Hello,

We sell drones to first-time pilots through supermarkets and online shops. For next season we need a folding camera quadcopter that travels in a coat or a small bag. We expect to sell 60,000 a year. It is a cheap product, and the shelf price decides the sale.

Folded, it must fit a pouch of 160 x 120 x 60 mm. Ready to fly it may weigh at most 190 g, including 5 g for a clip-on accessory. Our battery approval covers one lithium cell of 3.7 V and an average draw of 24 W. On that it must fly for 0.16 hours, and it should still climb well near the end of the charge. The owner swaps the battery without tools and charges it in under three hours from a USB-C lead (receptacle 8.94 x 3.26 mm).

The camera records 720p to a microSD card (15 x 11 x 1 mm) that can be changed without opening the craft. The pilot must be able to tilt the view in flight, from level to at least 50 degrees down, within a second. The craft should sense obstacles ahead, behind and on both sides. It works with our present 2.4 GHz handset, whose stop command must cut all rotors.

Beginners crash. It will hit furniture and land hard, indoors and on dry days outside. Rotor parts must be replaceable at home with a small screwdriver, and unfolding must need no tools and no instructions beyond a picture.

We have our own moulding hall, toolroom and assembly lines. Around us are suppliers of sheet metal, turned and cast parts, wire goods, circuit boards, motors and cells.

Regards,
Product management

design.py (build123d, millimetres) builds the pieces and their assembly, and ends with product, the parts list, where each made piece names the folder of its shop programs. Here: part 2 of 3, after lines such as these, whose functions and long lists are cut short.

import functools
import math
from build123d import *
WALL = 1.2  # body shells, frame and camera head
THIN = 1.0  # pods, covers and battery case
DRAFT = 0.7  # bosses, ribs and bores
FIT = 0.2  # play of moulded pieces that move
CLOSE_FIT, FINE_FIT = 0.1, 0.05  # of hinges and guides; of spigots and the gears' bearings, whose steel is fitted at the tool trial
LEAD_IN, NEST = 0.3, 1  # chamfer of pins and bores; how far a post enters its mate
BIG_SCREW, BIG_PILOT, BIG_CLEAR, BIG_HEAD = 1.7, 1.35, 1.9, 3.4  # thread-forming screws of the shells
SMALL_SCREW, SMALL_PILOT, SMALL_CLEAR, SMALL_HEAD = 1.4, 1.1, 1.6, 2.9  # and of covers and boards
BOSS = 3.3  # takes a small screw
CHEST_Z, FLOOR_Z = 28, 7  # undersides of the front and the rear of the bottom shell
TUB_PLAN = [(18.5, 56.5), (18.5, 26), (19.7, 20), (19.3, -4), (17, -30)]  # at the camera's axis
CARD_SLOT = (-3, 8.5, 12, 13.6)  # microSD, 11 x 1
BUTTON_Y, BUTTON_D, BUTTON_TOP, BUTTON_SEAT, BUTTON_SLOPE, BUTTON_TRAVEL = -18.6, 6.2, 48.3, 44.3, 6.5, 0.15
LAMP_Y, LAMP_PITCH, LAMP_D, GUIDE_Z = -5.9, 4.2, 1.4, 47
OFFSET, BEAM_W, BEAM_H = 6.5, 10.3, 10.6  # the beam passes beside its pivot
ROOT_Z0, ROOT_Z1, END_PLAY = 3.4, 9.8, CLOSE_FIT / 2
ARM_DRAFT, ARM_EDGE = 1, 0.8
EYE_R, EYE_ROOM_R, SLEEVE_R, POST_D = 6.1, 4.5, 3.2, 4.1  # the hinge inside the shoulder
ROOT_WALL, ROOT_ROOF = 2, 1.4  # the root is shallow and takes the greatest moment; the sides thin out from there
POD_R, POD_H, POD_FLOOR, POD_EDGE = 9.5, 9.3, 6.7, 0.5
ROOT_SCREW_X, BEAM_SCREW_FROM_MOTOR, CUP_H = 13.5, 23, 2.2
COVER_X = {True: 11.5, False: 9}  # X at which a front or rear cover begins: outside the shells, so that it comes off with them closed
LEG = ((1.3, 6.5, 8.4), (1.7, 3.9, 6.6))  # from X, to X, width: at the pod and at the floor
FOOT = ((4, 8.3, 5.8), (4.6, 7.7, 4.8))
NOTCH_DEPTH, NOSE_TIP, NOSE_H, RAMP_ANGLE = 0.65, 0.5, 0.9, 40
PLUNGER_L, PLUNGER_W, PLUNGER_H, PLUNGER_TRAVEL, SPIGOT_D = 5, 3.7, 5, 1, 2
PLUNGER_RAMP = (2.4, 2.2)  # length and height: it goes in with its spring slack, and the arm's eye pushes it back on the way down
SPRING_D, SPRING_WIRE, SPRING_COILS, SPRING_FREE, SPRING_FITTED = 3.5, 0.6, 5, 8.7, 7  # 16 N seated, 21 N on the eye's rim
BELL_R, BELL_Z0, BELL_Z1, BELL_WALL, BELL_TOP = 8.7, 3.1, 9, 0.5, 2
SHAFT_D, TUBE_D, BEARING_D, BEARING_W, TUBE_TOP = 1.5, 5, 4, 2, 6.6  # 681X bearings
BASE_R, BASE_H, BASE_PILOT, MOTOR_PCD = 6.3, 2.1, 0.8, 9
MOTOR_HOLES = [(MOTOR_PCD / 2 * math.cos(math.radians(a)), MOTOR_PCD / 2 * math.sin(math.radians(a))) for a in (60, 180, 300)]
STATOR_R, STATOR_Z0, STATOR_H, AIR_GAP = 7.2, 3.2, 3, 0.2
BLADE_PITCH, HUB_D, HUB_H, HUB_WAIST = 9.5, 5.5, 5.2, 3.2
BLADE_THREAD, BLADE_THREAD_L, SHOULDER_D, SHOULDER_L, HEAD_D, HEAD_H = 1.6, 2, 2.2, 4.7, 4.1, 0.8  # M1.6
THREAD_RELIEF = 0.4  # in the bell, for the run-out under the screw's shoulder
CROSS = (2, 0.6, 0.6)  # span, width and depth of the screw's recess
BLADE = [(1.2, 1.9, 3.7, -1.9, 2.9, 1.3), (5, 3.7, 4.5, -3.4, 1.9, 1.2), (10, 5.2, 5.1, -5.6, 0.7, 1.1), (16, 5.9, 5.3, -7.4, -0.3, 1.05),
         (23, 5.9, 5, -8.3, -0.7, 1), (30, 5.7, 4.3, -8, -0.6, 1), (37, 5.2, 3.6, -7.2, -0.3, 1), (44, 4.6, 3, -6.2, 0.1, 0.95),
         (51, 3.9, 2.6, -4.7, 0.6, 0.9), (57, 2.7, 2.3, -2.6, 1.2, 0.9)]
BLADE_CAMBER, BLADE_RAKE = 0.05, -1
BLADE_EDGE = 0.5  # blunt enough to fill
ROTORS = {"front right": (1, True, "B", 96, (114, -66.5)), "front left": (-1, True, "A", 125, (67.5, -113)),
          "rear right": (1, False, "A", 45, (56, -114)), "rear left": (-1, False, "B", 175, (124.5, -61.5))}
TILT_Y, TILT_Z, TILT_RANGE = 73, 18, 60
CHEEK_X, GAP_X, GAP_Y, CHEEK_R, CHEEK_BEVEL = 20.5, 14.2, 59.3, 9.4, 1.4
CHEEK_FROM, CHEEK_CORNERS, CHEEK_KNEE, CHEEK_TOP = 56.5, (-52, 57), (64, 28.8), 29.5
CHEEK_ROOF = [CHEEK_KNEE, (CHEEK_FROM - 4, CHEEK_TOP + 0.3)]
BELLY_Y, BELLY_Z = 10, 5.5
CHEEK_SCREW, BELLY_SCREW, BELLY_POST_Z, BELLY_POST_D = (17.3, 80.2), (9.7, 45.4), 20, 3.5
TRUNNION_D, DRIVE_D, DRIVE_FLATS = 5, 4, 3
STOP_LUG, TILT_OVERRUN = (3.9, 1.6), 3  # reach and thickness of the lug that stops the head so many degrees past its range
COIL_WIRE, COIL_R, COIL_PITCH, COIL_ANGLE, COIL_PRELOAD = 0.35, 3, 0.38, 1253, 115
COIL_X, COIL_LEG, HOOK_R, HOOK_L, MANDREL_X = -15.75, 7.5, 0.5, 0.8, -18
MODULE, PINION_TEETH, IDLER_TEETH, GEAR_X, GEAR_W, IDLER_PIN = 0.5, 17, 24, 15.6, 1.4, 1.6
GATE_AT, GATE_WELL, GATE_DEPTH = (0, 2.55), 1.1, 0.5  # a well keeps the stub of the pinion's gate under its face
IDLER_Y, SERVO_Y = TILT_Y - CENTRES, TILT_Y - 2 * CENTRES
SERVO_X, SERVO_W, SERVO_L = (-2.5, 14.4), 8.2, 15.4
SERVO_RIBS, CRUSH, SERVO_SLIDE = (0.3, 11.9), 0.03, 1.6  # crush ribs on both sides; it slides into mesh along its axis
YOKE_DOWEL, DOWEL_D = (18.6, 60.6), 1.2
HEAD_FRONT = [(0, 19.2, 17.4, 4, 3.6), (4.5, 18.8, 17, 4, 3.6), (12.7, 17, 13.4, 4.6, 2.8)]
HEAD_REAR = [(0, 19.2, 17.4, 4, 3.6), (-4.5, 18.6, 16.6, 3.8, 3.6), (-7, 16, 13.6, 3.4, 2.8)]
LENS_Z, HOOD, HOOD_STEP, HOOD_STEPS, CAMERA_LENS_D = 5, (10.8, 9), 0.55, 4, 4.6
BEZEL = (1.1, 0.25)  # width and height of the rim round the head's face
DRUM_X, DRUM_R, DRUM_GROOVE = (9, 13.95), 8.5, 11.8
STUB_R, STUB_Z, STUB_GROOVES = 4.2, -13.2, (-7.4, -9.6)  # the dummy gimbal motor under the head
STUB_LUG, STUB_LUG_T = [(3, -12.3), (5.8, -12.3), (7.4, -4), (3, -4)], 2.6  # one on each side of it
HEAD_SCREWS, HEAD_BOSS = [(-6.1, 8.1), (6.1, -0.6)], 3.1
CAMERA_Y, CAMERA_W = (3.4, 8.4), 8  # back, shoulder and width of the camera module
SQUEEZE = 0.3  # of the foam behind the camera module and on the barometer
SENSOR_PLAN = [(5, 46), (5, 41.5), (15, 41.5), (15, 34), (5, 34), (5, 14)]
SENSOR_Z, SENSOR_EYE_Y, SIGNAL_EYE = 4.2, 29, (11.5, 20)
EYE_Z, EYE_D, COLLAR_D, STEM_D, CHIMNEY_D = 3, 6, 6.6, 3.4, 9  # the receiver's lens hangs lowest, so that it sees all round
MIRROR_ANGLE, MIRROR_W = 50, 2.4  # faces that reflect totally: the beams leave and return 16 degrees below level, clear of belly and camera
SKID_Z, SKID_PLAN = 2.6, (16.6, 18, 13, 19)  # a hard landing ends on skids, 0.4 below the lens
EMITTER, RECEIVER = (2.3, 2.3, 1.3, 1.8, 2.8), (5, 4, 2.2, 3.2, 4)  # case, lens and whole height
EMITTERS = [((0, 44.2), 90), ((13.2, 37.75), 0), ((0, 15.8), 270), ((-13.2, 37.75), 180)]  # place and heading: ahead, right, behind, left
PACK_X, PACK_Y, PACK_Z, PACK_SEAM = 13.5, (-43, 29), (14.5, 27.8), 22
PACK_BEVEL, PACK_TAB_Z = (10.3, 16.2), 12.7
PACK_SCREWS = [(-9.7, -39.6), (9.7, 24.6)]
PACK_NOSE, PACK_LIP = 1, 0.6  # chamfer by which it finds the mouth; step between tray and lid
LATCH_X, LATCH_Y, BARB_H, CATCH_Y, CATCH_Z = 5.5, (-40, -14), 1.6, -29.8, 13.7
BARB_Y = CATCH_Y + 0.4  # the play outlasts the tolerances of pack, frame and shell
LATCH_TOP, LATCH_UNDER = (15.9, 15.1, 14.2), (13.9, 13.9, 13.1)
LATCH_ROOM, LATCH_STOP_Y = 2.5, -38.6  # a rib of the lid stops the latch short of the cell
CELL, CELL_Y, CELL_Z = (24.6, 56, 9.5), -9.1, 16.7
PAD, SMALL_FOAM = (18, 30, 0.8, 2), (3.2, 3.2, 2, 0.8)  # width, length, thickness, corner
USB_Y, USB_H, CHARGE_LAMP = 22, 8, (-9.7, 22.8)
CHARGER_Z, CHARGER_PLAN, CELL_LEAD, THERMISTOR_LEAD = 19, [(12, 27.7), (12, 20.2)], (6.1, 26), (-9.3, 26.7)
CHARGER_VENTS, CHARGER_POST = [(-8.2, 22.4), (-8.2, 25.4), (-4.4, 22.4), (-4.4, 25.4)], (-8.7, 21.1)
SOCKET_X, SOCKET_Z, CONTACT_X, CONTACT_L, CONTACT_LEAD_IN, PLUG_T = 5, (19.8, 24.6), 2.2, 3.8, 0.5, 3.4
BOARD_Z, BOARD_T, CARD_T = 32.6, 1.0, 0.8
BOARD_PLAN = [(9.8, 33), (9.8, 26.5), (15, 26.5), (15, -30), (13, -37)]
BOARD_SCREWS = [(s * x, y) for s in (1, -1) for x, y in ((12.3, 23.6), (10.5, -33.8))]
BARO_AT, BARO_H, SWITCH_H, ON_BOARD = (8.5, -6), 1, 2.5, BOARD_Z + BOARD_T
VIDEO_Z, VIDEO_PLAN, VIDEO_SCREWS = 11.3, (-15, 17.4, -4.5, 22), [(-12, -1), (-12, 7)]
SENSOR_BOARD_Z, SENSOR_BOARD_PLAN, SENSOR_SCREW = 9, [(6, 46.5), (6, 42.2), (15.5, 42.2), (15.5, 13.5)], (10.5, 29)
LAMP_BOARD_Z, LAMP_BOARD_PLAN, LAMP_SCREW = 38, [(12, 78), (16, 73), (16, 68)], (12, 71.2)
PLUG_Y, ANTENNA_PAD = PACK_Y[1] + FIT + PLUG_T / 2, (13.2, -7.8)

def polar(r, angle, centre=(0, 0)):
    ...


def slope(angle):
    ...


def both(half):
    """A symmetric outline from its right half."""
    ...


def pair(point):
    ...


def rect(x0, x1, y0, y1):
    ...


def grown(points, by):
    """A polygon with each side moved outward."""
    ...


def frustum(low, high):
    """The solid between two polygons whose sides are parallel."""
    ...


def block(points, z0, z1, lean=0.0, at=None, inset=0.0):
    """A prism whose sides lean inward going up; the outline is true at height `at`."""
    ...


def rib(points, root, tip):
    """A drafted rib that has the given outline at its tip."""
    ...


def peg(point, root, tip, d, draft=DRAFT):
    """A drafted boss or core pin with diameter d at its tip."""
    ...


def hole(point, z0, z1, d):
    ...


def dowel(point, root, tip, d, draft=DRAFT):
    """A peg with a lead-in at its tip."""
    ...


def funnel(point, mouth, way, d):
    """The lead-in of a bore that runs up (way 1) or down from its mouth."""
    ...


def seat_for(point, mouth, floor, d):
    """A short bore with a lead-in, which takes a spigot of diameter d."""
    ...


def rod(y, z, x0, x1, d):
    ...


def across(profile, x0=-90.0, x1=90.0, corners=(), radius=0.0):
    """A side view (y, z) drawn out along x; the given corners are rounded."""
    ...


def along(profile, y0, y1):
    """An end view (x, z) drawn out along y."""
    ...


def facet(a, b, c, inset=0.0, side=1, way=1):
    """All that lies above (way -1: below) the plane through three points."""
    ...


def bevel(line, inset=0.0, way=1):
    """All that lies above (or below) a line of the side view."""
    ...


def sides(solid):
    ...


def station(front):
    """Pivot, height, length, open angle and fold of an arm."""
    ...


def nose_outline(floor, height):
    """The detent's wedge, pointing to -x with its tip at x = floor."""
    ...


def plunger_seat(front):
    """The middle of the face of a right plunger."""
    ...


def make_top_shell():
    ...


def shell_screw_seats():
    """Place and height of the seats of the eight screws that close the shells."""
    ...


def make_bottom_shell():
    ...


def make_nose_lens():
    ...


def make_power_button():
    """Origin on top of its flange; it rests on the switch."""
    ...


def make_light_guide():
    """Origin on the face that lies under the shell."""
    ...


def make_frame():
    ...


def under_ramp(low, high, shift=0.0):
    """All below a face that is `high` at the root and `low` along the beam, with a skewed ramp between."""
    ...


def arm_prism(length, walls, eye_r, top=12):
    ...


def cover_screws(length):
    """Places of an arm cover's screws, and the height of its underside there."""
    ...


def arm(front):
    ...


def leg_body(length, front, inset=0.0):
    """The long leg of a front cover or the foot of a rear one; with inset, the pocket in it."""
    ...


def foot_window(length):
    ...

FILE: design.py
@functools.cache
def arm_cover(front):
    length = station(front)[2]
    with BuildPart() as cover:
        add(arm_prism(length, (ROOT_WALL + 0.1, THIN + 0.1), EYE_ROOM_R))
        add(under_ramp(THIN, ROOT_Z0 + THIN, 0.3), mode=Mode.INTERSECT)
        x, r = length + (LEG if front else FOOT)[0][0], POD_R - THIN - 0.15
        add(peg((length, OFFSET), -1, CUP_H, 2 * r, ARM_DRAFT))  # a rim and a rib frame the leg
        add(hole((length, OFFSET), THIN, CUP_H, 2 * (r - THIN)) - block(rect(x, x + THIN, -20, 20), 0, CUP_H), mode=Mode.SUBTRACT)
        add([under_ramp(0, ROOT_Z0), block(rect(-20, COVER_X[front], -20, 20), 0, 6)], mode=Mode.SUBTRACT)
        leg = leg_body(length, front)
        add(leg.fillet(0.6, leg.edges() - leg.faces().sort_by(Axis.Z)[-1].edges()))
        add(leg_body(length, front, THIN), mode=Mode.SUBTRACT)
        if not front:
            add(foot_window(length), mode=Mode.SUBTRACT)
        for point, z in cover_screws(length):
            add(hole(point, z + 0.5, z + CUP_H, SMALL_HEAD + 1.8))
            add([hole(point, z - 1, z + CUP_H - THIN, SMALL_HEAD), hole(point, z, z + 3, SMALL_CLEAR)], mode=Mode.SUBTRACT)
    return cover.part


def make_front_right_arm():
    return arm(True)


def make_front_left_arm():
    return mirror(arm(True), Plane.XZ)


def make_rear_right_arm():
    return mirror(arm(False), Plane.XZ)


def make_rear_left_arm():
    return arm(False)


def make_front_right_cover():
    return arm_cover(True)


def make_front_left_cover():
    return mirror(arm_cover(True), Plane.XZ)


def make_rear_right_cover():
    return mirror(arm_cover(False), Plane.XZ)


def make_rear_left_cover():
    return arm_cover(False)


@functools.cache
def make_detent_plunger():
    """Origin in the middle of its face; the nose points to -x, and the spigot guides the spring."""
    with BuildPart() as plunger:
        with BuildSketch():
            Polygon(*rect(0, PLUNGER_L, -PLUNGER_W / 2, PLUNGER_W / 2), align=None)
            Polygon(*nose_outline(-NOSE_H, NOSE_H), align=None)
        extrude(amount=PLUNGER_H / 2, both=True)
        run, rise = PLUNGER_RAMP
        add(facet((-NOSE_H, 0, PLUNGER_H / 2 - rise), (-NOSE_H, 1, PLUNGER_H / 2 - rise), (run - NOSE_H, 0, PLUNGER_H / 2)), mode=Mode.SUBTRACT)
        for z, start in ((WALL / 2, run - NOSE_H + 0.5), (-WALL / 2 - PLUNGER_H, THIN)):  # cored out from both sides
            with BuildSketch(Plane.XY.offset(z)):
                with Locations(((start + PLUNGER_L - THIN) / 2, 0)):
                    SlotOverall(PLUNGER_L - THIN - start, PLUNGER_W - 2 * THIN)
            extrude(amount=PLUNGER_H, mode=Mode.SUBTRACT)
        add(rod(0, 0, PLUNGER_L, PLUNGER_L + SPRING_FITTED - PLUNGER_TRAVEL, SPIGOT_D))
        chamfer(plunger.faces().sort_by(Axis.X)[-1].edges(), 0.3)
    return plunger.part


@functools.cache
def make_detent_spring():
    with BuildPart() as spring:
        with BuildSketch():
            Circle(SPRING_D / 2)
            Circle(SPRING_D / 2 - SPRING_WIRE, mode=Mode.SUBTRACT)
        extrude(amount=SPRING_FITTED)
    return spring.part


# ======== Rotors

def blade_line(row, shift, reach=0.0):
    """Leading edge, middle and trailing edge of a station's camber line."""
    x, y0, z0, y1, z1, _ = row
    rake = BLADE_RAKE if row is BLADE[-1] else 0
    return [(x - rake, y0, z0 + shift[0]), (x - rake / 2, (y0 + y1) / 2, (z0 + z1) / 2 + BLADE_CAMBER * (y0 - y1) + shift[1]), (x, y1, z1 + shift[0])]


@functools.cache
def blade():
    rings = []
    for row in BLADE:
        upper, lower = (blade_line(row, (s * BLADE_EDGE / 2, s * row[5] / 2)) for s in (1, -1))
        rings.append(Wire([Edge.make_spline(upper, parameters=[0, 0.5, 1]), Edge.make_line(upper[2], lower[2]),
                           Edge.make_spline(lower[::-1], parameters=[0, 0.5, 1]), Edge.make_line(lower[0], upper[0])]))
    with BuildPart() as piece:
        with BuildSketch(Plane.XZ):
            r = HUB_D / 2
            Polygon((0, 0), (r - 0.08, 0), (r, HUB_WAIST), (r - 0.04, HUB_H - 0.2), (r - 0.2, HUB_H), (0, HUB_H), align=None)
        revolve(axis=Axis.Z)
        add(Solid.make_loft(rings))
        add([hole((0, 0), -1, HUB_H, SHOULDER_D + FIT), hole((0, 0), SHOULDER_L - FIT, HUB_H + 1, HEAD_D + FIT)], mode=Mode.SUBTRACT)
    return piece.part


def make_blade_a():
    """Turns clockwise seen from above."""
    return mirror(blade(), Plane.XZ)


def make_blade_b():
    return blade()


def cross_outline():
    a, b = CROSS[0] / 2, CROSS[1] / 2
    return both([(b, a), (b, b), (a, b), (a, -b), (b, -b), (b, -a)])


@functools.cache
def make_blade_screw():
    """Origin at the shoulder that seats on the bell."""
    top = SHOULDER_L + HEAD_H
    with BuildPart() as screw:
        with BuildSketch(Plane.XZ):
            Polygon((0, -BLADE_THREAD_L), (BLADE_THREAD / 2, -BLADE_THREAD_L), (BLADE_THREAD / 2, 0), (SHOULDER_D / 2, 0), (SHOULDER_D / 2, SHOULDER_L),
                    (HEAD_D / 2, SHOULDER_L), (HEAD_D / 2, top - 0.25), (HEAD_D / 2 - 0.35, top), (0, top), align=None)
        revolve(axis=Axis.Z)
        add(block(cross_outline(), top - CROSS[2], top + 1), mode=Mode.SUBTRACT)
    return screw.part


@functools.cache
def make_motor_base():
    with BuildPart() as base:
        add([hole((0, 0), 0, BASE_H, 2 * BASE_R), dowel((0, 0), TUBE_TOP, -BASE_PILOT, TUBE_D, 0)])
        add([hole((0, 0), -1, TUBE_TOP, BEARING_D - 0.6), hole((0, 0), -1, BEARING_W - BASE_PILOT, BEARING_D), hole((0, 0), TUBE_TOP - BEARING_W, TUBE_TOP, BEARING_D)], mode=Mode.SUBTRACT)
        add([hole(p, 0, BASE_H, 1.6) for p in MOTOR_HOLES], mode=Mode.SUBTRACT)
    return base.part


@functools.cache
def make_motor_bearing():
    with BuildPart() as bearing:
        with BuildSketch():
            Circle(BEARING_D / 2)
            Circle(SHAFT_D / 2 + 0.015, mode=Mode.SUBTRACT)
        extrude(amount=BEARING_W)
    return bearing.part


@functools.cache
def make_motor_stator():
    with BuildPart() as stator:
        with BuildSketch(Plane.XY.offset(STATOR_Z0)):
            Circle(STATOR_R)
            Circle(STATOR_R - 0.6, mode=Mode.SUBTRACT)
            with PolarLocations(STATOR_R, 9, start_angle=20):
                Rectangle(2, 1, mode=Mode.SUBTRACT)
            with PolarLocations(STATOR_R * 0.68, 9):
                Rectangle(STATOR_R * 0.55, 1.2)
            Circle(TUBE_D / 2 + 0.9)
            Circle(TUBE_D / 2, mode=Mode.SUBTRACT)
        extrude(amount=STATOR_H)
        with BuildSketch(Plane.YZ.offset(TUBE_D / 2 + 1.2)):
            with Locations((0, STATOR_Z0 + STATOR_H / 2)):
                RectangleRounded(2.4, STATOR_H + 1, 0.6)
        winding = extrude(amount=2.7, mode=Mode.PRIVATE)
        with PolarLocations(0, 9):
            add(winding)
    return stator.part

@functools.cache
def make_motor_bell():
    under = BELL_Z1 - BELL_TOP
    with BuildPart() as bell:
        add(hole((0, 0), BELL_Z0, BELL_Z1, 2 * BELL_R))
        fillet(bell.edges().sort_by(Axis.Z)[-1], 0.6)
        add(hole((0, 0), BELL_Z0, under, 2 * (BELL_R - BELL_WALL)), mode=Mode.SUBTRACT)
        with BuildSketch(Plane.XY.offset(under)) as windows:
            Circle(BELL_R - 1.3)
            Circle(2.4, mode=Mode.SUBTRACT)
            Rectangle(2 * BELL_R, 3.8, mode=Mode.SUBTRACT)
            Rectangle(1.4, 2 * BELL_R, mode=Mode.SUBTRACT)
            fillet([v for v in windows.vertices() if Vector(v).length > 5], 0.8)
        extrude(amount=BELL_TOP, mode=Mode.SUBTRACT)
        for p in pair((BLADE_PITCH / 2, 0)):
            add([hole(p, under, BELL_Z1, BLADE_THREAD), hole(p, BELL_Z1 - THREAD_RELIEF, BELL_Z1, BLADE_THREAD + 0.1)], mode=Mode.SUBTRACT)
        add([hole((0, 0), -BASE_PILOT - 0.9, BELL_Z1 + 0.2, SHAFT_D), hole((0, 0), TUBE_TOP + 0.05, under, 2.4)])
        add(hole((0, 0), -BASE_PILOT - 0.45, -BASE_PILOT - 0.05, 3))  # clip under the shaft
    return bell.part


@functools.cache
def make_motor_magnets():
    """A ring of twelve poles."""
    with BuildPart() as ring:
        with BuildSketch(Plane.XY.offset(BELL_Z0)):
            Circle(BELL_R - BELL_WALL)
            Circle(STATOR_R + AIR_GAP, mode=Mode.SUBTRACT)
            with PolarLocations(STATOR_R + AIR_GAP, 12):
                Rectangle(1, 0.5, mode=Mode.SUBTRACT)
        extrude(amount=STATOR_H + 2 * (STATOR_Z0 - BELL_Z0))
    return ring.part


# ======== Camera pod

def cheek_ring(x, inset):
    centre, r = (TILT_Y, TILT_Z), CHEEK_R - inset
    low, high = (polar(r, a, centre) for a in CHEEK_CORNERS)
    knee = (CHEEK_KNEE[0], CHEEK_KNEE[1] - inset)
    at = lambda *points: [(x, *p) for p in points]
    return Wire([Edge.make_three_point_arc(*at(low, polar(r, 0, centre), high)),
                 *Wire.make_polygon(at(high, knee, (CHEEK_ROOF[1][0], CHEEK_ROOF[1][1] - inset), (CHEEK_FROM - 4, BELLY_Z - 0.9 + inset), low), close=False).edges()])


def yoke_body(inset, way):
    """The U that carries the camera, above (way 1) or below its seam, and a little past the seam."""
    edge = CHEEK_X - CHEEK_BEVEL - 0.65 * inset
    rings = [cheek_ring(x, inset + cut) for x, cut in ((-edge - 2, 2), (-edge, 0), (edge, 0), (edge + 2, 2))]
    z0, z1 = TILT_Z - way * inset, TILT_Z + way * 16
    with BuildPart() as yoke:
        add(Solid.make_loft(rings, ruled=True))
        add(block(rect(-CHEEK_X, CHEEK_X, CHEEK_FROM, 95), z0, z1, way * 1, at=TILT_Z, inset=inset), mode=Mode.INTERSECT)
        gap = both([(GAP_X, 99), (GAP_X, GAP_Y + 1.5), (GAP_X - 1.5, GAP_Y)])
        add(block(gap, z0 - way, z1, -way * DRAFT, at=TILT_Z, inset=-inset), mode=Mode.SUBTRACT)
    return yoke.part


@functools.cache
def belly_body(inset):
    plan = [(TUB_PLAN[0][0], GAP_Y + (0.1 if inset else -0.05)), *TUB_PLAN[1:3], (TUB_PLAN[2][0], BELLY_Y - 3)]
    side = inset * WALL / THIN  # the sides are thicker than the floor
    with BuildPart() as body:
        add(block(both(plan), BELLY_Z + inset, TILT_Z + inset, -1, at=TILT_Z, inset=side))
        if not inset:
            chamfer(body.faces().sort_by(Axis.Z)[0].edges(), 0.7)
        add(across([(0, 0), (BELLY_Y + 0.3 + inset, 0), (BELLY_Y + 0.3 + inset, 30), (0, 30)]), mode=Mode.SUBTRACT)
        add(yoke_body(side, -1))
    return body.part


def stop_window():
    # The head's lug swings in this window of the left cheek, whose ends are its stops
    reach, half = STOP_LUG[0] + 0.4, STOP_LUG[1] / 2
    low, high = -TILT_OVERRUN, TILT_RANGE + TILT_OVERRUN
    corners = [*(Vector(u, -half).rotate(Axis.Z, low) for u in (0, reach)), *(Vector(polar(reach + 0.1, a)) for a in (0, 20, 40, 60)),
               *(Vector(u, half).rotate(Axis.Z, high) for u in (reach, 0))]
    return across([(TILT_Y - p.X, TILT_Z + p.Y) for p in corners], -GAP_X - 2, -GAP_X + 0.5)


def yoke_bearings():
    return [rod(TILT_Y, TILT_Z, -GAP_X - 2, GAP_X + 2, TRUNNION_D + FINE_FIT) + stop_window(), rod(IDLER_Y, TILT_Z, GAP_X - 0.5, CHEEK_X - WALL - 0.1, IDLER_PIN + FINE_FIT)]


def gear_pads(way):
    # Ribs that bear the idler's pin and the cap's dowels, and keep the head's pinion on its flats
    x0, x1, y = GEAR_X + GEAR_W + 0.3, CHEEK_X - 0.5, YOKE_DOWEL[1]
    plans = [rect(x0, x1, y - 1.3, IDLER_Y + 1.7), rect(-x1, -x0, y - 1.3, y + 1.3), rect(x0, x1, TILT_Y - THIN / 2, TILT_Y + THIN / 2)]
    return [rib(plan, TILT_Z + way * 13, TILT_Z) & yoke_body(THIN / 2, way) for plan in plans]


def servo_ribs():
    # Two crush ribs ahead of the servo and two behind it, each with a lead-in
    ribs = []
    for x in SERVO_RIBS:
        for way, depth in ((1, GAP_Y - 0.5 - SERVO_Y), (-1, SERVO_W / 2 + 1.5)):
            face, top = SERVO_W / 2 - CRUSH, TILT_Z - 0.5
            profile = [(face, BELLY_Z + 0.5), (face, top - 1), (face + 0.5, top), (depth, top), (depth + 0.15, BELLY_Z + 0.5)]
            ribs.append(across([(SERVO_Y + way * u, z) for u, z in profile]) & rib(rect(x - 0.45, x + 0.45, 40, 65), BELLY_Z, TILT_Z))
    return ribs


def belly_tail():
    """What is left open behind the belly cover's low rear wall."""
    x = TUB_PLAN[2][0] - WALL + 0.03
    return across([(0, FLOOR_Z + 0.3), (BELLY_Y + 0.35, FLOOR_Z + 0.3), (BELLY_Y + 1.05, TILT_Z + 1), (0, TILT_Z + 1)]) + block(rect(-x, x, 0, BELLY_Y + 2), FLOOR_Z + WALL, 20, -1, at=TILT_Z)


@functools.cache
def make_belly_cover():
    floor, eye = BELLY_Z + THIN, (0, SENSOR_EYE_Y)
    with BuildPart() as inside:
        add([peg(p, 9, TILT_Z, BOSS) for p in pair(CHEEK_SCREW)])
        add([peg(p, BELLY_Z, SENSOR_BOARD_Z, BOSS) for p in pair(SENSOR_SCREW)])
        add(peg(eye, BELLY_Z, SENSOR_BOARD_Z, CHIMNEY_D + 2 * THIN))  # closes against the board and shades the receiver from the emitters
        add(rib(rect(SERVO_X[1] + 0.05, SERVO_X[1] + 1.05, SERVO_Y - 3, SERVO_Y + 3), BELLY_Z, 10))  # the servo's end stop and bed
        add([rib(rect(x, x + 1, SERVO_Y - 3, SERVO_Y + 3), BELLY_Z, TILT_Z + SERVO_W / 2 - SERVO_L) for x in (2, 10)])
        y = TILT_Y - COIL_LEG + 1  # the tilt spring's leg bears here
        add(rib(rect(COIL_X - 0.8, -GAP_X - 0.5, y - 0.5, y + 0.5), BELLY_Z, TILT_Z - COIL_R - COIL_WIRE / 2))
        add(belly_body(THIN / 2), mode=Mode.INTERSECT)
    with BuildPart() as cover:
        add(belly_body(0))
        add([belly_body(THIN), belly_tail()], mode=Mode.SUBTRACT)
        add([inside.part, *gear_pads(-1), *servo_ribs()])
        add([dowel(p, TILT_Z, TILT_Z + 1.5, DOWEL_D, 0) for p in pair(YOKE_DOWEL)])
        add([peg(p, BELLY_Z + 0.5, BELLY_POST_Z + NEST, BIG_HEAD + 2 * THIN - 0.1) for p in pair(BELLY_SCREW)])
        add([peg(p, BELLY_Z + 0.5, SKID_Z, BIG_HEAD + 2 * THIN + 0.4) for p in pair(BELLY_SCREW)] + sides(block(rect(*SKID_PLAN), SKID_Z, BELLY_Z + 0.5, -8, at=SKID_Z)))
        add(hole(eye, SENSOR_Z + 0.1, BELLY_Z, COLLAR_D))
        for p in pair(BELLY_SCREW):
            add([peg(p, SKID_Z - 1, BELLY_POST_Z - 1.5, BIG_HEAD, 0.55), funnel(p, SKID_Z, 1, BIG_HEAD + 0.3)], mode=Mode.SUBTRACT)
            add([hole(p, floor, BELLY_POST_Z + 1, BIG_CLEAR), seat_for(p, BELLY_POST_Z + NEST, BELLY_POST_Z, BELLY_POST_D + 0.02)], mode=Mode.SUBTRACT)
        add([hole(p, TILT_Z - 3.6, TILT_Z + 1, SMALL_PILOT) for p in pair(CHEEK_SCREW)], mode=Mode.SUBTRACT)
        add([hole(p, BELLY_Z - 1, SENSOR_BOARD_Z + 1, SMALL_PILOT) for p in pair(SENSOR_SCREW)], mode=Mode.SUBTRACT)
        add([hole(p, SENSOR_Z, floor + 0.2, STEM_D + CLOSE_FIT) for p in (eye, SIGNAL_EYE, *(p for p, _ in EMITTERS))], mode=Mode.SUBTRACT)
        add(hole(eye, floor, SENSOR_BOARD_Z, CHIMNEY_D), mode=Mode.SUBTRACT)
        add(yoke_bearings(), mode=Mode.SUBTRACT)
    return cover.part


def yoke_back():
    """The yoke's open back, toward the body."""
    return block(rect(-TUB_PLAN[0][0] + THIN, TUB_PLAN[0][0] - THIN, CHEEK_FROM - 2, GAP_Y - 1.1), TILT_Z - 1, CHEEK_TOP - 1.3, DRAFT, at=TILT_Z)


@functools.cache
def make_yoke_cap():
    with BuildPart() as cap:
        add(yoke_body(0, 1))
        add([yoke_body(WALL, 1), yoke_back()], mode=Mode.SUBTRACT)
        add([peg(p, TILT_Z + 10, TILT_Z, SMALL_HEAD + 1.9) & yoke_body(THIN / 2, 1) for p in pair(CHEEK_SCREW)])
        add(gear_pads(1))
        for p in pair(CHEEK_SCREW):
            add([peg(p, TILT_Z + 10, TILT_Z + 1.2, SMALL_HEAD - 0.1), hole(p, TILT_Z - 1, TILT_Z + 2, SMALL_CLEAR)], mode=Mode.SUBTRACT)
        add([seat_for(p, TILT_Z, TILT_Z + 1.8, DOWEL_D) for p in pair(YOKE_DOWEL)], mode=Mode.SUBTRACT)
        add(yoke_bearings(), mode=Mode.SUBTRACT)
    return cap.part


def mirror_notch(place, heading):
    """A notch under an emitter, whose slanted face turns the beam outward."""
    run = (BELLY_Z - SENSOR_Z) / 2 / slope(MIRROR_ANGLE)
    profile = [(-run, BELLY_Z), (run + 0.5 / slope(MIRROR_ANGLE), SENSOR_Z - 0.5), (-run - 0.6, SENSOR_Z - 0.5), (-run - 0.3, BELLY_Z)]
    return along(profile, -MIRROR_W / 2, MIRROR_W / 2).rotate(Axis.Z, heading).translate((*place, 0))


@functools.cache
def make_sensor_cover():
    """It lies against the belly from below and leads each emitter's beam out of one of its four ends."""
    with BuildPart() as cover:
        with BuildSketch(Plane.XY.offset(SENSOR_Z)) as outline:
            Polygon(*both(SENSOR_PLAN)[::-1], align=None)
            fillet(outline.vertices(), 0.8)
            with Locations((0, SENSOR_EYE_Y)):
                Circle((COLLAR_D + FIT) / 2, mode=Mode.SUBTRACT)
        extrude(amount=BELLY_Z - SENSOR_Z)
        add([dowel(p, BELLY_Z, BELLY_Z + 0.6, STEM_D, 0) for p, _ in EMITTERS])
        add([mirror_notch(*row) for row in EMITTERS], mode=Mode.SUBTRACT)
    return cover.part


@functools.cache
def make_sensor_eye():
    """A hollow cone turns an echo from any side up into the receiver."""
    shoulder, top = SENSOR_Z + 0.1, SENSOR_BOARD_Z - RECEIVER[4] - 0.1
    depth = shoulder - EYE_Z
    with BuildPart() as eye:
        with BuildSketch(Plane.XZ):
            Polygon((0.15 + depth / slope(MIRROR_ANGLE), EYE_Z), (EYE_D / 2, EYE_Z), (EYE_D / 2, shoulder), (STEM_D / 2, shoulder), (STEM_D / 2, top - LEAD_IN),
                    (STEM_D / 2 - LEAD_IN, top), (0, top), (0, shoulder), (0.15, shoulder), align=None)
        revolve(axis=Axis.Z)
    return eye.part


def head_ring(y, width, height, z, radius, inset=0.0):
    ring = Wire.make_polygon([(x, y, v) for x, v in rect(-width / 2 + inset, width / 2 - inset, z - height / 2 + inset, z + height / 2 - inset)])
    return ring.fillet_2d(radius - inset, ring.vertices())


def turned(profile, axis):
    """A body of revolution from (distance along the axis, radius)."""
    points = [(u, 0, r) if axis.direction.X else (r, 0, u) for u, r in [(profile[0][0], 0), *profile, (profile[-1][0], 0)]]
    return Solid.revolve(Face(Wire.make_polygon(points)), 360, axis)


def head_side(way):
    return block(rect(-40, 40, 0, way * 40), -40, 40)


@functools.cache
def head_body(way, inset):
    """The camera head ahead of (way 1) or behind its axis."""
    rows = HEAD_FRONT if way > 0 else HEAD_REAR
    rows = [*rows[:-1], (rows[-1][0] - way * inset * 1.25, *rows[-1][1:])]
    (x0, x1), r, g = DRUM_X, DRUM_R - inset, DRUM_GROOVE
    groove = [] if inset else [(g - 0.5, r), (g, r - 0.5), (g + 0.5, r)]
    drum = turned([(x0 + inset - 0.5, 3), (x0 + inset, r), *groove, (x1 - 0.9 - 0.7 * inset, r), (x1 - 0.4 - inset, r - 0.5), (x1 - inset, 2.6)], Axis.X)
    r = STUB_R - inset
    grooves = [] if inset else [p for z in STUB_GROOVES for p in ((z + 0.35, r), (z, r - 0.35), (z - 0.35, r))]
    stub = turned([(0, r), *grooves, (STUB_Z + inset + 0.7, r), (STUB_Z + inset + 0.2, r - 0.5), (STUB_Z + inset, 0.5)], Axis.Z)
    with BuildPart() as body:
        add(Solid.make_loft([head_ring(*row, inset) for row in rows], ruled=True))
        if not inset:
            fillet(body.faces().sort_by(Axis.Y)[-1 if way > 0 else 0].edges(), 0.6)
        add([part & head_side(way) for part in (*sides(drum), stub)])
        if not inset:
            add(sides(rib([(x, -z) for x, z in STUB_LUG], 0, way * STUB_LUG_T / 2).rotate(Axis.X, -90)))
    return body.part


def drive_end(x0, x1):
    """A shaft end with two flats and a lead-in."""
    end = rod(0, 0, x0, x1, DRIVE_D) & block(rect(x0, x1, -5, 5), -DRIVE_FLATS / 2, DRIVE_FLATS / 2)
    return end.solid().chamfer(LEAD_IN, None, end.solid().faces().sort_by(Axis.X)[-1].edges())


def pin_y(point, y0, y1, d, draft=DRAFT):
    """A boss or core pin along y at (x, z)."""
    return peg((point[0], -point[1]), y0, y1, d, draft).rotate(Axis.X, -90)


def lead_bore():
    """The camera's lead leaves through the left trunnion."""
    return rod(0, 0, MANDREL_X - 1, -DRUM_X[0] + 1.5, TRUNNION_D - 2 * THIN)


def head_half(way):
    with BuildPart() as half:
        add(head_body(way, 0))
        left = MANDREL_X if way > 0 else -GAP_X - 2  # the front half runs on through the spring, whose hook bears on its edge
        shafts = [rod(0, 0, left, -DRUM_X[1] + 0.5, TRUNNION_D), rod(0, 0, DRUM_X[1] - 0.5, GEAR_X - (0 if way > 0 else 0.1), TRUNNION_D)]
        add([s & head_side(way) for s in shafts])
        add([head_body(way, WALL), lead_bore()], mode=Mode.SUBTRACT)
    return half.part


def hood_steps(grow=0.0):
    face = HEAD_FRONT[-1][0]
    sizes = [(HOOD[0] - 2 * k * HOOD_STEP, HOOD[1] - 1.6 * k * HOOD_STEP, face - BEZEL[1] - (k + 1) * 0.75) for k in range(HOOD_STEPS)]
    rings = [head_ring(face - BEZEL[1], *HEAD_FRONT[-1][1:], BEZEL[0]), *(head_ring(y - grow, w + 2 * grow, h + 2 * grow, LENS_Z, 1.5) for w, h, y in sizes)]
    return [Solid.extrude(Face(ring), (0, 5, 0)) for ring in rings]


@functools.cache
def make_camera_front():
    face = HEAD_FRONT[-1][0]
    with BuildPart() as front:
        add(head_half(1))
        add(Solid.make_loft([head_ring(CAMERA_Y[1], HOOD[0] - 1.6, HOOD[1] - 1, LENS_Z, 2), head_ring(face - 0.8, HOOD[0] + 3, HOOD[1] + 2.2, LENS_Z - 0.2, 2)], ruled=True))
        add(drive_end(GEAR_X, GEAR_X + GEAR_W))
        keys = [rib(rect(-2.5, 2.5, -z - 0.5, -z + 0.5), face, CAMERA_Y[0] + 1).rotate(Axis.X, -90) for z in (LENS_Z - CAMERA_W / 2 - 0.6, LENS_Z + CAMERA_W / 2 + 0.6)]
        add([part & head_body(1, THIN / 2) for part in (*keys, *(pin_y(p, face, 0, HEAD_BOSS) for p in HEAD_SCREWS))])
        add([*hood_steps(), pin_y((0, LENS_Z), CAMERA_Y[1] - 1, face, CAMERA_LENS_D + 0.1, 0)], mode=Mode.SUBTRACT)
        add([pin_y(p, -1, 7, SMALL_PILOT, 0) for p in HEAD_SCREWS], mode=Mode.SUBTRACT)
    return front.part


@functools.cache
def make_camera_back():
    back = HEAD_REAR[-1][0]
    with BuildPart() as rear:
        add(head_half(-1))
        add([pin_y(p, back, 0, SMALL_HEAD + 2 * THIN) & head_body(-1, THIN / 2) for p in HEAD_SCREWS])
        for x, z in HEAD_SCREWS:  # collars take the front half's bosses
            collar = pin_y((x, z), 0, NEST, SMALL_HEAD + 2 * THIN - 0.1) & head_body(1, WALL + CLOSE_FIT)
            add(collar - seat_for((x, -z), NEST, 0, HEAD_BOSS + 0.02).rotate(Axis.X, -90))
        add(block(rect(-GAP_X - WALL + 0.05, -DRUM_X[1] + 0.5, -STOP_LUG[0], -TRUNNION_D / 2 + 0.5), -STOP_LUG[1] / 2, STOP_LUG[1] / 2))
        add(pin_y((0, LENS_Z), back + 0.5, CAMERA_Y[0] - SMALL_FOAM[2] * (1 - SQUEEZE), 2.2))  # presses the camera module into its seat, through foam
        for p in HEAD_SCREWS:
            add([pin_y(p, back - 1, -1.2, SMALL_HEAD), pin_y(p, -2, 1, SMALL_CLEAR, 0)], mode=Mode.SUBTRACT)
    return rear.part


@functools.cache
def make_camera_module():
    """Origin on its back; it looks along z."""
    shoulder = CAMERA_Y[1] - CAMERA_Y[0]
    with BuildPart() as module:
        Box(CAMERA_W, CAMERA_W, 3, align=(Align.CENTER, Align.CENTER, Align.MIN))
        add([hole((0, 0), 0, shoulder, 6.5), dowel((0, 0), 0, shoulder + 1.4, CAMERA_LENS_D, 0)])
        add(peg((0, 0), shoulder + 1.5, shoulder + 0.9, 1.6, 45), mode=Mode.SUBTRACT)
    return module.part


def gear_outline(teeth, phase=0.0):
    """Involute teeth at 20 degrees, round the z axis."""
    pitch, pressure = MODULE * teeth / 2, math.radians(20)
    base, tip, root = pitch * math.cos(pressure), pitch + MODULE, pitch - 1.25 * MODULE
    involute = lambda r: math.tan(a := math.acos(min(base / r, 1))) - a
    half = lambda r: math.degrees((math.pi * MODULE / 2 - 0.03) / (2 * pitch) + involute(pitch) - involute(r))
    radii, edges = [base + (tip - base) * k / 4 for k in range(5)], []
    for k in range(teeth):
        a, b = phase + 360 * k / teeth, phase + 360 * (k + 1) / teeth
        rise, fall = [polar(r, a - half(r)) for r in radii], [polar(r, a + half(r)) for r in radii[::-1]]
        edges += [Edge.make_line(polar(root, a - half(base)), rise[0]), Edge.make_spline(rise), Edge.make_line(rise[-1], fall[0]), Edge.make_spline(fall),
                  Edge.make_line(fall[-1], polar(root, a + half(base))), Edge.make_line(polar(root, a + half(base)), polar(root, b - half(base)))]
    return Face(Wire(edges))


@functools.cache
def make_tilt_pinion():
    with BuildPart() as pinion:
        extrude(gear_outline(PINION_TEETH), GEAR_W, dir=(0, 0, 1))
        with BuildSketch():
            Circle(DRIVE_D / 2 - 0.04)
            Rectangle(DRIVE_D, DRIVE_FLATS - 0.08, mode=Mode.INTERSECT)
        extrude(amount=GEAR_W, mode=Mode.SUBTRACT)
        chamfer(pinion.faces().sort_by(Axis.Z)[0].inner_wires()[0].edges(), LEAD_IN / 2)
        add(peg(GATE_AT, GEAR_W, GEAR_W - GATE_DEPTH, GATE_WELL, 10), mode=Mode.SUBTRACT)
    return pinion.part


@functools.cache
def make_tilt_idler():
    with BuildPart() as idler:
        extrude(gear_outline(IDLER_TEETH, 180 / IDLER_TEETH), GEAR_W, dir=(0, 0, 1))
        add(hole((0, 0), GAP_X - GEAR_X + 0.1, CHEEK_X - WALL - 0.3 - GEAR_X, IDLER_PIN))
    return idler.part


def coil_path():
    """The tilt spring's wire, from the tip of its leg to the tip of its hook; origin on the head's axis."""
    point = lambda a: Vector(COIL_X - COIL_PITCH * a / 360, *polar(COIL_R, a - 90))
    way = lambda a: Vector(0, *polar(1, a))
    quarters = round(COIL_ANGLE / 90)
    coil = [Edge.make_three_point_arc(*(point(COIL_ANGLE * (k + u) / quarters) for u in (0, 0.5, 1))) for k in range(quarters)]
    inward = way(COIL_ANGLE + 90)
    corner = point(COIL_ANGLE) + (way(COIL_ANGLE) + inward) * HOOK_R
    return [Edge.make_line(point(0) - way(0) * COIL_LEG, point(0)), *coil, Edge.make_tangent_arc(point(COIL_ANGLE), way(COIL_ANGLE), corner), Edge.make_line(corner, corner + inward * HOOK_L)]


@functools.cache
def make_tilt_spring():
    path = Wire(coil_path())
    with BuildPart() as spring:
        with BuildSketch(Plane(coil_path()[0] @ 0, z_dir=(0, 1, 0))):
            Circle(COIL_WIRE / 2)
        sweep(path=path)
    return spring.part


@functools.cache
def make_servo_case():
    """Origin on the output's axis."""
    with BuildPart() as case:
        add(block(rect(*SERVO_X, -SERVO_W / 2, SERVO_W / 2), SERVO_W / 2 - SERVO_L, SERVO_W / 2))
        fillet(case.edges().filter_by(Axis.X), 0.6)
        add(rod(0, 0, SERVO_X[1] - 4, SERVO_X[1], DRIVE_D + 0.7), mode=Mode.SUBTRACT)
    return case.part


@functools.cache
def make_servo_output():
    with BuildPart() as output:
        add([rod(0, 0, SERVO_X[1] - 3.95, GEAR_X, DRIVE_D + 0.6), drive_end(SERVO_X[1], GEAR_X + GEAR_W)])
    return output.part


# ======== Battery

def pack_seam(lift=0.0):
    """All below the line on which the tray and the lid meet; the tray has the whole rear wall."""
    y = PACK_Y[0] + THIN + 0.1 + lift
    return across([(-80, 0), (-80, PACK_Z[1]), (y, PACK_Z[1]), (y + 0.2, PACK_SEAM), (60, PACK_SEAM), (60, 0)])


def pack_plan(x, y0, y1):
    return both([(x - PACK_NOSE, y1), (x, y1 - PACK_NOSE), (x, y0)])


def tray_body(inset):
    x, z = PACK_BEVEL
    with BuildPart() as body:
        add(block(pack_plan(PACK_X, *PACK_Y), PACK_Z[0] + inset, PACK_Z[1] + inset, -0.6, at=PACK_Z[1], inset=inset))
        add([facet((x, 0, PACK_Z[0]), (x, 1, PACK_Z[0]), (PACK_X, 0, z), inset, s, -1) for s in (1, -1)], mode=Mode.SUBTRACT)
        add(bevel([(PACK_Y[1] - PACK_NOSE - 0.1, PACK_Z[0]), (PACK_Y[1] - 0.1, PACK_Z[0] + PACK_NOSE)], inset, -1), mode=Mode.SUBTRACT)
    return body.part


def lid_body(inset):
    body = block(pack_plan(PACK_X - 0.06, PACK_Y[0] + THIN + 0.35, PACK_Y[1] - 0.06), PACK_SEAM - inset, PACK_Z[1] - inset, 1, at=PACK_SEAM, inset=inset)
    return body - bevel([(PACK_Y[1] - PACK_NOSE - 0.15, PACK_Z[1]), (PACK_Y[1] - 0.15, PACK_Z[1] - PACK_NOSE)], inset)


def pack_lips(rebate=False):
    # The inner half of each long wall of the tray rises into the lid
    x, y0, y1 = PACK_X - 0.06, PACK_Y[0] + 6.5, PACK_Y[1] - 8
    if rebate:
        return sides(block(rect(x - THIN - 0.3, x - THIN / 2, y0 - LEAD_IN, y1 + LEAD_IN), PACK_SEAM - 0.2, PACK_SEAM + PACK_LIP + CLOSE_FIT))
    return sides(block(rect(x - THIN, x - THIN / 2 - FINE_FIT, y0, y1), PACK_SEAM, PACK_SEAM + PACK_LIP, 3))


def socket_window():
    return block(rect(-SOCKET_X - 0.15, SOCKET_X + 0.15, PACK_Y[1] - 2, PACK_Y[1] + 2), SOCKET_Z[0] - 0.1, SOCKET_Z[1] + 0.1)


def latch_top():
    """Side view of the latch, from the floor ahead of its root to its tip."""
    root, barb, tip = LATCH_TOP
    return [(LATCH_Y[1] + 2, root), (LATCH_Y[1], root), (BARB_Y, barb), (LATCH_STOP_Y + THIN, tip), (LATCH_Y[0], tip)]


def latch_under():
    root, barb, tip = LATCH_UNDER
    return [(LATCH_Y[1] + 2, root), (CATCH_Y - WALL - 0.6, barb), (CATCH_Y - WALL - 2, tip), (LATCH_Y[0], tip)]


@functools.cache
def make_battery_tray():
    floor = PACK_Z[0] + THIN
    with BuildPart() as inside:
        add(sides(rib(rect(8.2, 9.2, CELL_Y - CELL[1] / 2 + 1.5, CELL_Y + CELL[1] / 2 - 1), PACK_Z[0], CELL_Z)))
        y = CELL_Y + CELL[1] / 2 + 0.2  # a bulkhead keeps the board off the cell
        add([rib(rect(-PACK_X, PACK_X, y, y + 0.95), PACK_Z[0], PACK_SEAM - 0.8), rib(rect(-SOCKET_X, SOCKET_X, y, y + 0.95), PACK_Z[0], PACK_Z[1] - THIN - 0.15)])
        add([rib(plan, PACK_Z[0], CHARGER_Z) for plan in (rect(-3, 3, y + 0.5, y + 1.9), rect(-0.6, 0.6, PACK_Y[1] - 2.2, PACK_Y[1]), rect(CHARGER_POST[0] - 0.6, CHARGER_POST[0] + 0.6, y + 0.5, y + 1.9))])
        add([peg(PACK_SCREWS[0], PACK_Z[0], CHARGER_Z + CARD_T, BOSS), peg(PACK_SCREWS[1], PACK_Z[0], CHARGER_Z, BOSS)])
        add(tray_body(THIN / 2), mode=Mode.INTERSECT)
    with BuildPart() as tray:
        add(tray_body(0))
        add(tray_body(THIN), mode=Mode.SUBTRACT)
        add(pack_seam(), mode=Mode.INTERSECT)
        add([inside.part, *pack_lips()])
        add(block(rect(-PACK_BEVEL[0], PACK_BEVEL[0], PACK_Y[0] + 0.2, PACK_Y[0] + 1.3), PACK_TAB_Z, PACK_Z[0]))
        with BuildSketch(Plane.XY.offset(PACK_Z[0])):  # the opening for the latch, and the vents under the cell and the charger
            Polygon(*rect(-LATCH_X - 1, LATCH_X + 1, LATCH_Y[0] - 1, LATCH_Y[1]), align=None)
            with Locations(*CHARGER_VENTS):
                RectangleRounded(2.6, 1.8, 0.5)
            with Locations((0, 2.5)):
                with HexLocations(1.8, 4, 7):
                    RegularPolygon(1.2, 6, major_radius=False)
        extrude(amount=THIN, mode=Mode.SUBTRACT)
        add(across([*latch_top(), *latch_under()[::-1]], -LATCH_X, LATCH_X))
        add(block(rect(-8.7, 8.7, LATCH_Y[1], LATCH_Y[1] + 2.6), floor - 0.5, CELL_Z - 0.2))  # a bar leads the latch's root into the ribs
        add(across([(BARB_Y, PACK_Z[0]), (BARB_Y, PACK_Z[0] - BARB_H), (BARB_Y + 0.6, PACK_Z[0] - BARB_H), (BARB_Y + 4, PACK_Z[0])], -3.5, 3.5))
        add([block(rect(-LATCH_X + 0.5, LATCH_X - 0.5, y, y + 1.1), PACK_TAB_Z, LATCH_UNDER[0]) for y in (LATCH_Y[0] + 0.4 + 2.2 * k for k in range(3))])  # thumb ridges
        add([socket_window(), *(hole(p, floor, PACK_SEAM, SMALL_PILOT) for p in PACK_SCREWS)], mode=Mode.SUBTRACT)
    return tray.part


@functools.cache
def make_battery_lid():
    top, foot = PACK_Z[1], CHARGER_Z + CARD_T
    with BuildPart() as lid:
        add(lid_body(0))
        chamfer(lid.faces().sort_by(Axis.Z)[-1].edges().filter_by(Axis.Y), 0.4)
        add([lid_body(THIN), socket_window(), *pack_lips(rebate=True)], mode=Mode.SUBTRACT)
        add(peg(CHARGER_POST, top - 0.5, foot, 1.2))  # holds the board's far side down against a pull on the USB plug
        add([peg(p, top - 0.5, foot, SMALL_HEAD + 1.8) for p in PACK_SCREWS])
        add(rib(rect(-7.5, 7.5, LATCH_STOP_Y - THIN / 2, LATCH_STOP_Y + THIN / 2), top - 0.5, LATCH_TOP[2] + LATCH_ROOM))
        for p in PACK_SCREWS:
            add([peg(p, top + 1, foot + 1.2, SMALL_HEAD), hole(p, foot - 1, top, SMALL_CLEAR)], mode=Mode.SUBTRACT)
        with BuildSketch(Plane.XY.offset(top)):
            with Locations((0, USB_Y)):
                SlotOverall(9.2, 3.5)  # USB-C receptacle, 8.94 x 3.26
            with Locations(CHARGE_LAMP):
                Circle(0.75)
        extrude(amount=-THIN, mode=Mode.SUBTRACT)
        with BuildSketch(Plane.XY.offset(top)):
            with Locations((0, CELL_Y)):
                RectangleRounded(13, 26, 1.5)
        extrude(amount=-0.1, mode=Mode.SUBTRACT)
    return lid.part


@functools.cache
def make_cell():
    with BuildPart() as cell:
        Box(*CELL, align=(Align.CENTER, Align.CENTER, Align.MIN))
        fillet(cell.edges().filter_by(Axis.Y), 1.5)
    return cell.part


@functools.cache
def make_cell_pad():
    with BuildPart() as pad:
        with BuildSketch():
            RectangleRounded(*PAD[:2], PAD[3])
        extrude(amount=PAD[2])
    return pad.part


def contact_plan(x, y, grow):
    """The section of a blade at y, grown all round."""
    return [(u, y, z) for u, z in grown(rect(x - 0.3, x + 0.3, SOCKET_Z[0] + 1, SOCKET_Z[1] - 1), grow)]


@functools.cache
def make_charge_socket():
    """Upright USB-C receptacle; origin on the board, through which its shell's four stakes are soldered. Its mouth is flush with the lid."""
    with BuildPart() as socket:
        with BuildSketch():
            SlotOverall(8.94, 3.26)
        extrude(amount=USB_H)
        with BuildSketch(Plane.XY.offset(USB_H)):
            SlotOverall(8.34, 2.56)
            Rectangle(6.7, 0.7, mode=Mode.SUBTRACT)
        extrude(amount=-6.2, mode=Mode.SUBTRACT)
    return socket.part

@functools.cache
def make_battery_socket():
    with BuildPart() as socket:
        add(block(rect(-SOCKET_X, SOCKET_X, USB_Y + 1.9, PACK_Y[1] - 0.1), *SOCKET_Z))
        face = PACK_Y[1] - 0.1
        for x in (CONTACT_X, -CONTACT_X):  # the sprung contacts float by 0.2 behind a funnel
            add(frustum(contact_plan(x, face - CONTACT_L - 0.2, FIT), contact_plan(x, face, FIT)), mode=Mode.SUBTRACT)
            add(frustum(contact_plan(x, face - 0.8, FIT), contact_plan(x, face, FIT + CONTACT_LEAD_IN)), mode=Mode.SUBTRACT)
    return socket.part


@functools.cache
def make_battery_plug():
    with BuildPart() as plug:
        add(block(rect(-SOCKET_X, SOCKET_X, PLUG_Y - PLUG_T / 2, PLUG_Y + PLUG_T / 2), SOCKET_Z[0], BOARD_Z))
        tip = PACK_Y[1] - CONTACT_L
        for x in (CONTACT_X, -CONTACT_X):
            add([frustum(contact_plan(x, tip + 0.6, 0), contact_plan(x, PLUG_Y, 0)), frustum(contact_plan(x, tip, -0.2), contact_plan(x, tip + 0.6, 0))])
    return plug.part


# ======== Boards

def bare_board(half, screws, thickness):
    with BuildPart() as board:
        with BuildSketch() as outline:
            Polygon(*both(half)[::-1], align=None)
            fillet(outline.vertices(), 1)
            with Locations(*screws):
                Circle(SMALL_CLEAR / 2, mode=Mode.SUBTRACT)
        extrude(amount=thickness)
    return board.part


def make_main_board():
    return bare_board(BOARD_PLAN, BOARD_SCREWS, BOARD_T)


def make_sensor_board():
    return bare_board(SENSOR_BOARD_PLAN, pair(SENSOR_SCREW), CARD_T)


def make_charge_board():
    return bare_board(CHARGER_PLAN, PACK_SCREWS[1:], CARD_T)


def make_lamp_board():
    return bare_board(LAMP_BOARD_PLAN, pair(LAMP_SCREW), CARD_T)


@functools.cache
def make_video_board():
    top, (y0, y1, z0, z1) = VIDEO_Z + CARD_T, CARD_SLOT
    with BuildPart() as board:
        add(block(rect(*VIDEO_PLAN), VIDEO_Z, top))
        add(block(rect(VIDEO_PLAN[1] - 14, VIDEO_PLAN[1], y0 - 0.7, y1 + 0.7), top, z1 + 0.2))
        add(block(rect(VIDEO_PLAN[1] - 13, VIDEO_PLAN[1], y0 + 0.15, y1 - 0.15), z0 + 0.25, z1 - 0.25), mode=Mode.SUBTRACT)  # takes a microSD card
        add([block(plan, top, top + 1) for plan in (rect(-8, 1, -1, 8), rect(3, 14, 11, 19), rect(-13, -3, 17.5, 21.5))])  # encoder, radio and camera socket
        add([hole(p, VIDEO_Z, top, SMALL_CLEAR) for p in VIDEO_SCREWS], mode=Mode.SUBTRACT)
    return board.part


@functools.cache
def make_switch_case():
    with BuildPart() as case:
        Box(4.2, 3.2, SWITCH_H - 0.4, align=(Align.CENTER, Align.CENTER, Align.MIN))
        add(hole((0, 0), 0.3, SWITCH_H, 2.1), mode=Mode.SUBTRACT)
    return case.part


@functools.cache
def make_switch_plunger():
    with BuildPart() as plunger:
        add(hole((0, 0), 0.3 + BUTTON_TRAVEL, SWITCH_H, 2))
    return plunger.part


@functools.cache
def make_barometer():
    with BuildPart() as chip:
        Box(2, 2.5, BARO_H, align=(Align.CENTER, Align.CENTER, Align.MIN))
    return chip.part


@functools.cache
def make_small_foam():
    """One lies on the barometer and one behind the camera module."""
    with BuildPart() as foam:
        with BuildSketch():
            RectangleRounded(*SMALL_FOAM[:2], SMALL_FOAM[3])
        extrude(amount=SMALL_FOAM[2])
    return foam.part


def domed(length, width, case, lens, height):
    """A surface-mount case with a lens, hanging under its origin on the board."""
    with BuildPart() as part:
        add(hole((0, 0), -height, 0, lens))
        fillet(part.faces().sort_by(Axis.Z)[0].edges(), lens / 2 - 0.2)
        Box(length, width, case, align=(Align.CENTER, Align.CENTER, Align.MAX))
    return part.part


@functools.cache
def make_infrared_emitter():
    """It shines down on a mirror face of the sensor cover, which turns the beam outward."""
    return domed(*EMITTER)


@functools.cache
def make_infrared_receiver():
    """It looks down into the sensor eye's cone, and so out to all sides."""
    return domed(*RECEIVER)


# ======== Bought screws

@functools.cache
def pan_screw(d, length, head_d, head_h, point):
    with BuildPart() as screw:
        with BuildSketch(Plane.XZ):
            Polygon((0, -length), (point[0] / 2, -length), (d / 2, point[1] - length), (d / 2, 0), (head_d / 2, 0), (head_d / 2, head_h * 0.55),
                    (head_d * 0.34, head_h), (0, head_h), align=None)
        revolve(axis=Axis.Z)
        with BuildSketch(Plane.XY.offset(head_h)):
            Rectangle(d, d / 4)
            Rectangle(d / 4, d)
        extrude(amount=-head_h / 2, mode=Mode.SUBTRACT)
    return screw.part


def big_screw(length):
    return pan_screw(BIG_SCREW, length, 3.2, 1.4, (0.3, 1.36))


def small_screw(length):
    return pan_screw(SMALL_SCREW, length, 2.7, 1.15, (0.3, 1.12))


def motor_screw():
    return pan_screw(1.6, 4, 3.2, 1.3, (1.2, 0.2))


# ======== Places

def arm_place(side, front):
    (x, y), z, _, angle, _ = station(front)
    heading = angle if front else -angle
    return Pos(side * x, y, z) * Rot(0, 0, heading if side > 0 else 180 - heading)


def on_arm(side, front, x, y, z):
    """A place on an arm; y is toward the side on which the beam passes the pivot."""
    return arm_place(side, front) * Pos(x, y * side * (1 if front else -1), z)


def motor_place(side, front):
    return on_arm(side, front, station(front)[2], OFFSET, POD_FLOOR)


def bell_place(name):
    side, front, _, turn, _ = ROTORS[name]
    return Pos(motor_place(side, front).position) * Rot(0, 0, turn)


def blade_place(name, k):
    seat = bell_place(name) * Pos(BLADE_PITCH / 2 * (-1) ** k, 0, BELL_Z1)
    return Pos(seat.position) * Rot(0, 0, ROTORS[name][4][k])


def plunger_place(side, front):
    x, y, z = plunger_seat(front)
    return Pos(side * x, y, z) * Rot(0, 0, 90 + 90 * side)


def spring_place(side, front):
    return plunger_place(side, front) * Pos(PLUNGER_L, 0, 0) * Rot(0, 90, 0)


def gear_place(y):
    return Plane((GEAR_X, y, TILT_Z), x_dir=(0, -1 if y == TILT_Y else 1, 0), z_dir=(1, 0, 0)).location


def from_below(point, z):
    return Pos(*point, z) * Rot(180, 0, 0)


CORNERS = [row[:2] for row in ROTORS.values()]
HEAD = Pos(0, TILT_Y, TILT_Z)

if __name__ == "__main__":
    blades = lambda hand: [blade_place(name, k) for name, row in ROTORS.items() if row[2] == hand for k in (0, 1)]
    assembly = Compound(children=[
        Pos() * make_bottom_shell(),  # Bottom shell-1
        Pos() * make_top_shell(),  # Top shell-1
        Pos() * make_frame(),  # Frame-1
        Pos() * make_nose_lens(),  # Nose lens-1
        Pos(0, BUTTON_Y, BUTTON_SEAT) * make_power_button(),  # Power button-1
        Pos(0, 0, GUIDE_Z) * make_light_guide(),  # Light guide-1
        Pos(0, 0, BOARD_Z) * make_main_board(),  # Main board-1
        Pos(0, BUTTON_Y, ON_BOARD) * make_switch_case(),  # Power switch-1
        Pos(0, BUTTON_Y, ON_BOARD) * make_switch_plunger(),  # Switch plunger-1
        Pos(*BARO_AT, ON_BOARD) * make_barometer(),  # Barometer-1
        Pos(*BARO_AT, ON_BOARD + BARO_H) * make_small_foam(),  # Small foam-1
        Pos() * make_battery_plug(),  # Battery plug-1
        Pos() * make_video_board(),  # Video board-1
        Pos(0, 0, LAMP_BOARD_Z) * make_lamp_board(),  # Lamp board-1
        arm_place(1, True) * make_front_right_arm(),  # Front right arm-1
        arm_place(-1, True) * make_front_left_arm(),  # Front left arm-1
        arm_place(1, False) * make_rear_right_arm(),  # Rear right arm-1
        arm_place(-1, False) * make_rear_left_arm(),  # Rear left arm-1
        arm_place(1, True) * make_front_right_cover(),  # Front right cover-1
        arm_place(-1, True) * make_front_left_cover(),  # Front left cover-1
        arm_place(1, False) * make_rear_right_cover(),  # Rear right cover-1
        arm_place(-1, False) * make_rear_left_cover(),  # Rear left cover-1
        *[plunger_place(*c) * make_detent_plunger() for c in CORNERS],  # Detent plunger
        *[spring_place(*c) * make_detent_spring() for c in CORNERS],  # Detent spring
        *[motor_place(*c) * make_motor_base() for c in CORNERS],  # Motor base
        *[motor_place(*c) * make_motor_stator() for c in CORNERS],  # Motor stator
        *[motor_place(*c) * Pos(0, 0, z) * make_motor_bearing() for c in CORNERS for z in (-BASE_PILOT, TUBE_TOP - BEARING_W)],  # Motor bearing
        *[bell_place(name) * make_motor_bell() for name in ROTORS],  # Motor bell
        *[bell_place(name) * make_motor_magnets() for name in ROTORS],  # Motor magnets
        *[place * Pos(0, 0, 0.02) * make_blade_a() for place in blades("A")],  # Blade A
        *[place * Pos(0, 0, 0.02) * make_blade_b() for place in blades("B")],  # Blade B
        *[blade_place(name, k) * make_blade_screw() for name in ROTORS for k in (0, 1)],  # Blade screw
        Pos() * make_belly_cover(),  # Belly cover-1
        Pos() * make_yoke_cap(),  # Yoke cap-1
        Pos() * make_sensor_cover(),  # Sensor cover-1
        Pos(0, SENSOR_EYE_Y, 0) * make_sensor_eye(),  # Sensor eye-1
        Pos(0, 0, SENSOR_BOARD_Z) * make_sensor_board(),  # Sensor board-1
        *[Pos(*p, SENSOR_BOARD_Z) * Rot(0, 0, heading) * make_infrared_emitter() for p, heading in EMITTERS],  # Infrared emitter
        Pos(0, SENSOR_EYE_Y, SENSOR_BOARD_Z) * make_infrared_receiver(),  # Infrared receiver-1
        HEAD * make_camera_front(),  # Camera front-1
        HEAD * make_camera_back(),  # Camera back-1
        HEAD * Pos(0, CAMERA_Y[0], LENS_Z) * Rot(-90, 0, 0) * make_camera_module(),  # Camera module-1
        HEAD * Pos(0, CAMERA_Y[0], LENS_Z) * Rot(90, 0, 0) * make_small_foam(),  # Small foam-2
        Pos(0, SERVO_Y, TILT_Z) * make_servo_case(),  # Servo case-1
        Pos(0, SERVO_Y, TILT_Z) * make_servo_output(),  # Servo output-1
        *[gear_place(y) * make_tilt_pinion() for y in (TILT_Y, SERVO_Y)],  # Tilt pinion
        gear_place(IDLER_Y) * make_tilt_idler(),  # Tilt idler-1
        HEAD * make_tilt_spring(),  # Tilt spring-1
        Pos() * make_battery_tray(),  # Battery tray-1
        Pos() * make_battery_lid(),  # Battery lid-1
        Pos(0, CELL_Y, CELL_Z) * make_cell(),  # Cell-1
        Pos(0, CELL_Y, CELL_Z + CELL[2]) * make_cell_pad(),  # Cell pad-1
        Pos(0, 0, CHARGER_Z) * make_charge_board(),  # Charge board-1
        Pos(0, USB_Y, CHARGER_Z + CARD_T) * make_charge_socket(),  # Charge socket-1
        Pos() * make_battery_socket(),  # Battery socket-1
        *[from_below(p, z) * big_screw(13) for p, z in shell_screw_seats()],  # Shell screw
        *[from_below(p, BELLY_POST_Z - 1.5) * big_screw(6) for p in pair(BELLY_SCREW)],  # Belly screw
        *[on_arm(*c, *p, z + CUP_H - THIN) * Rot(180, 0, 0) * small_screw(4) for c in CORNERS for p, z in cover_screws(station(c[1])[2])],  # Cover screw
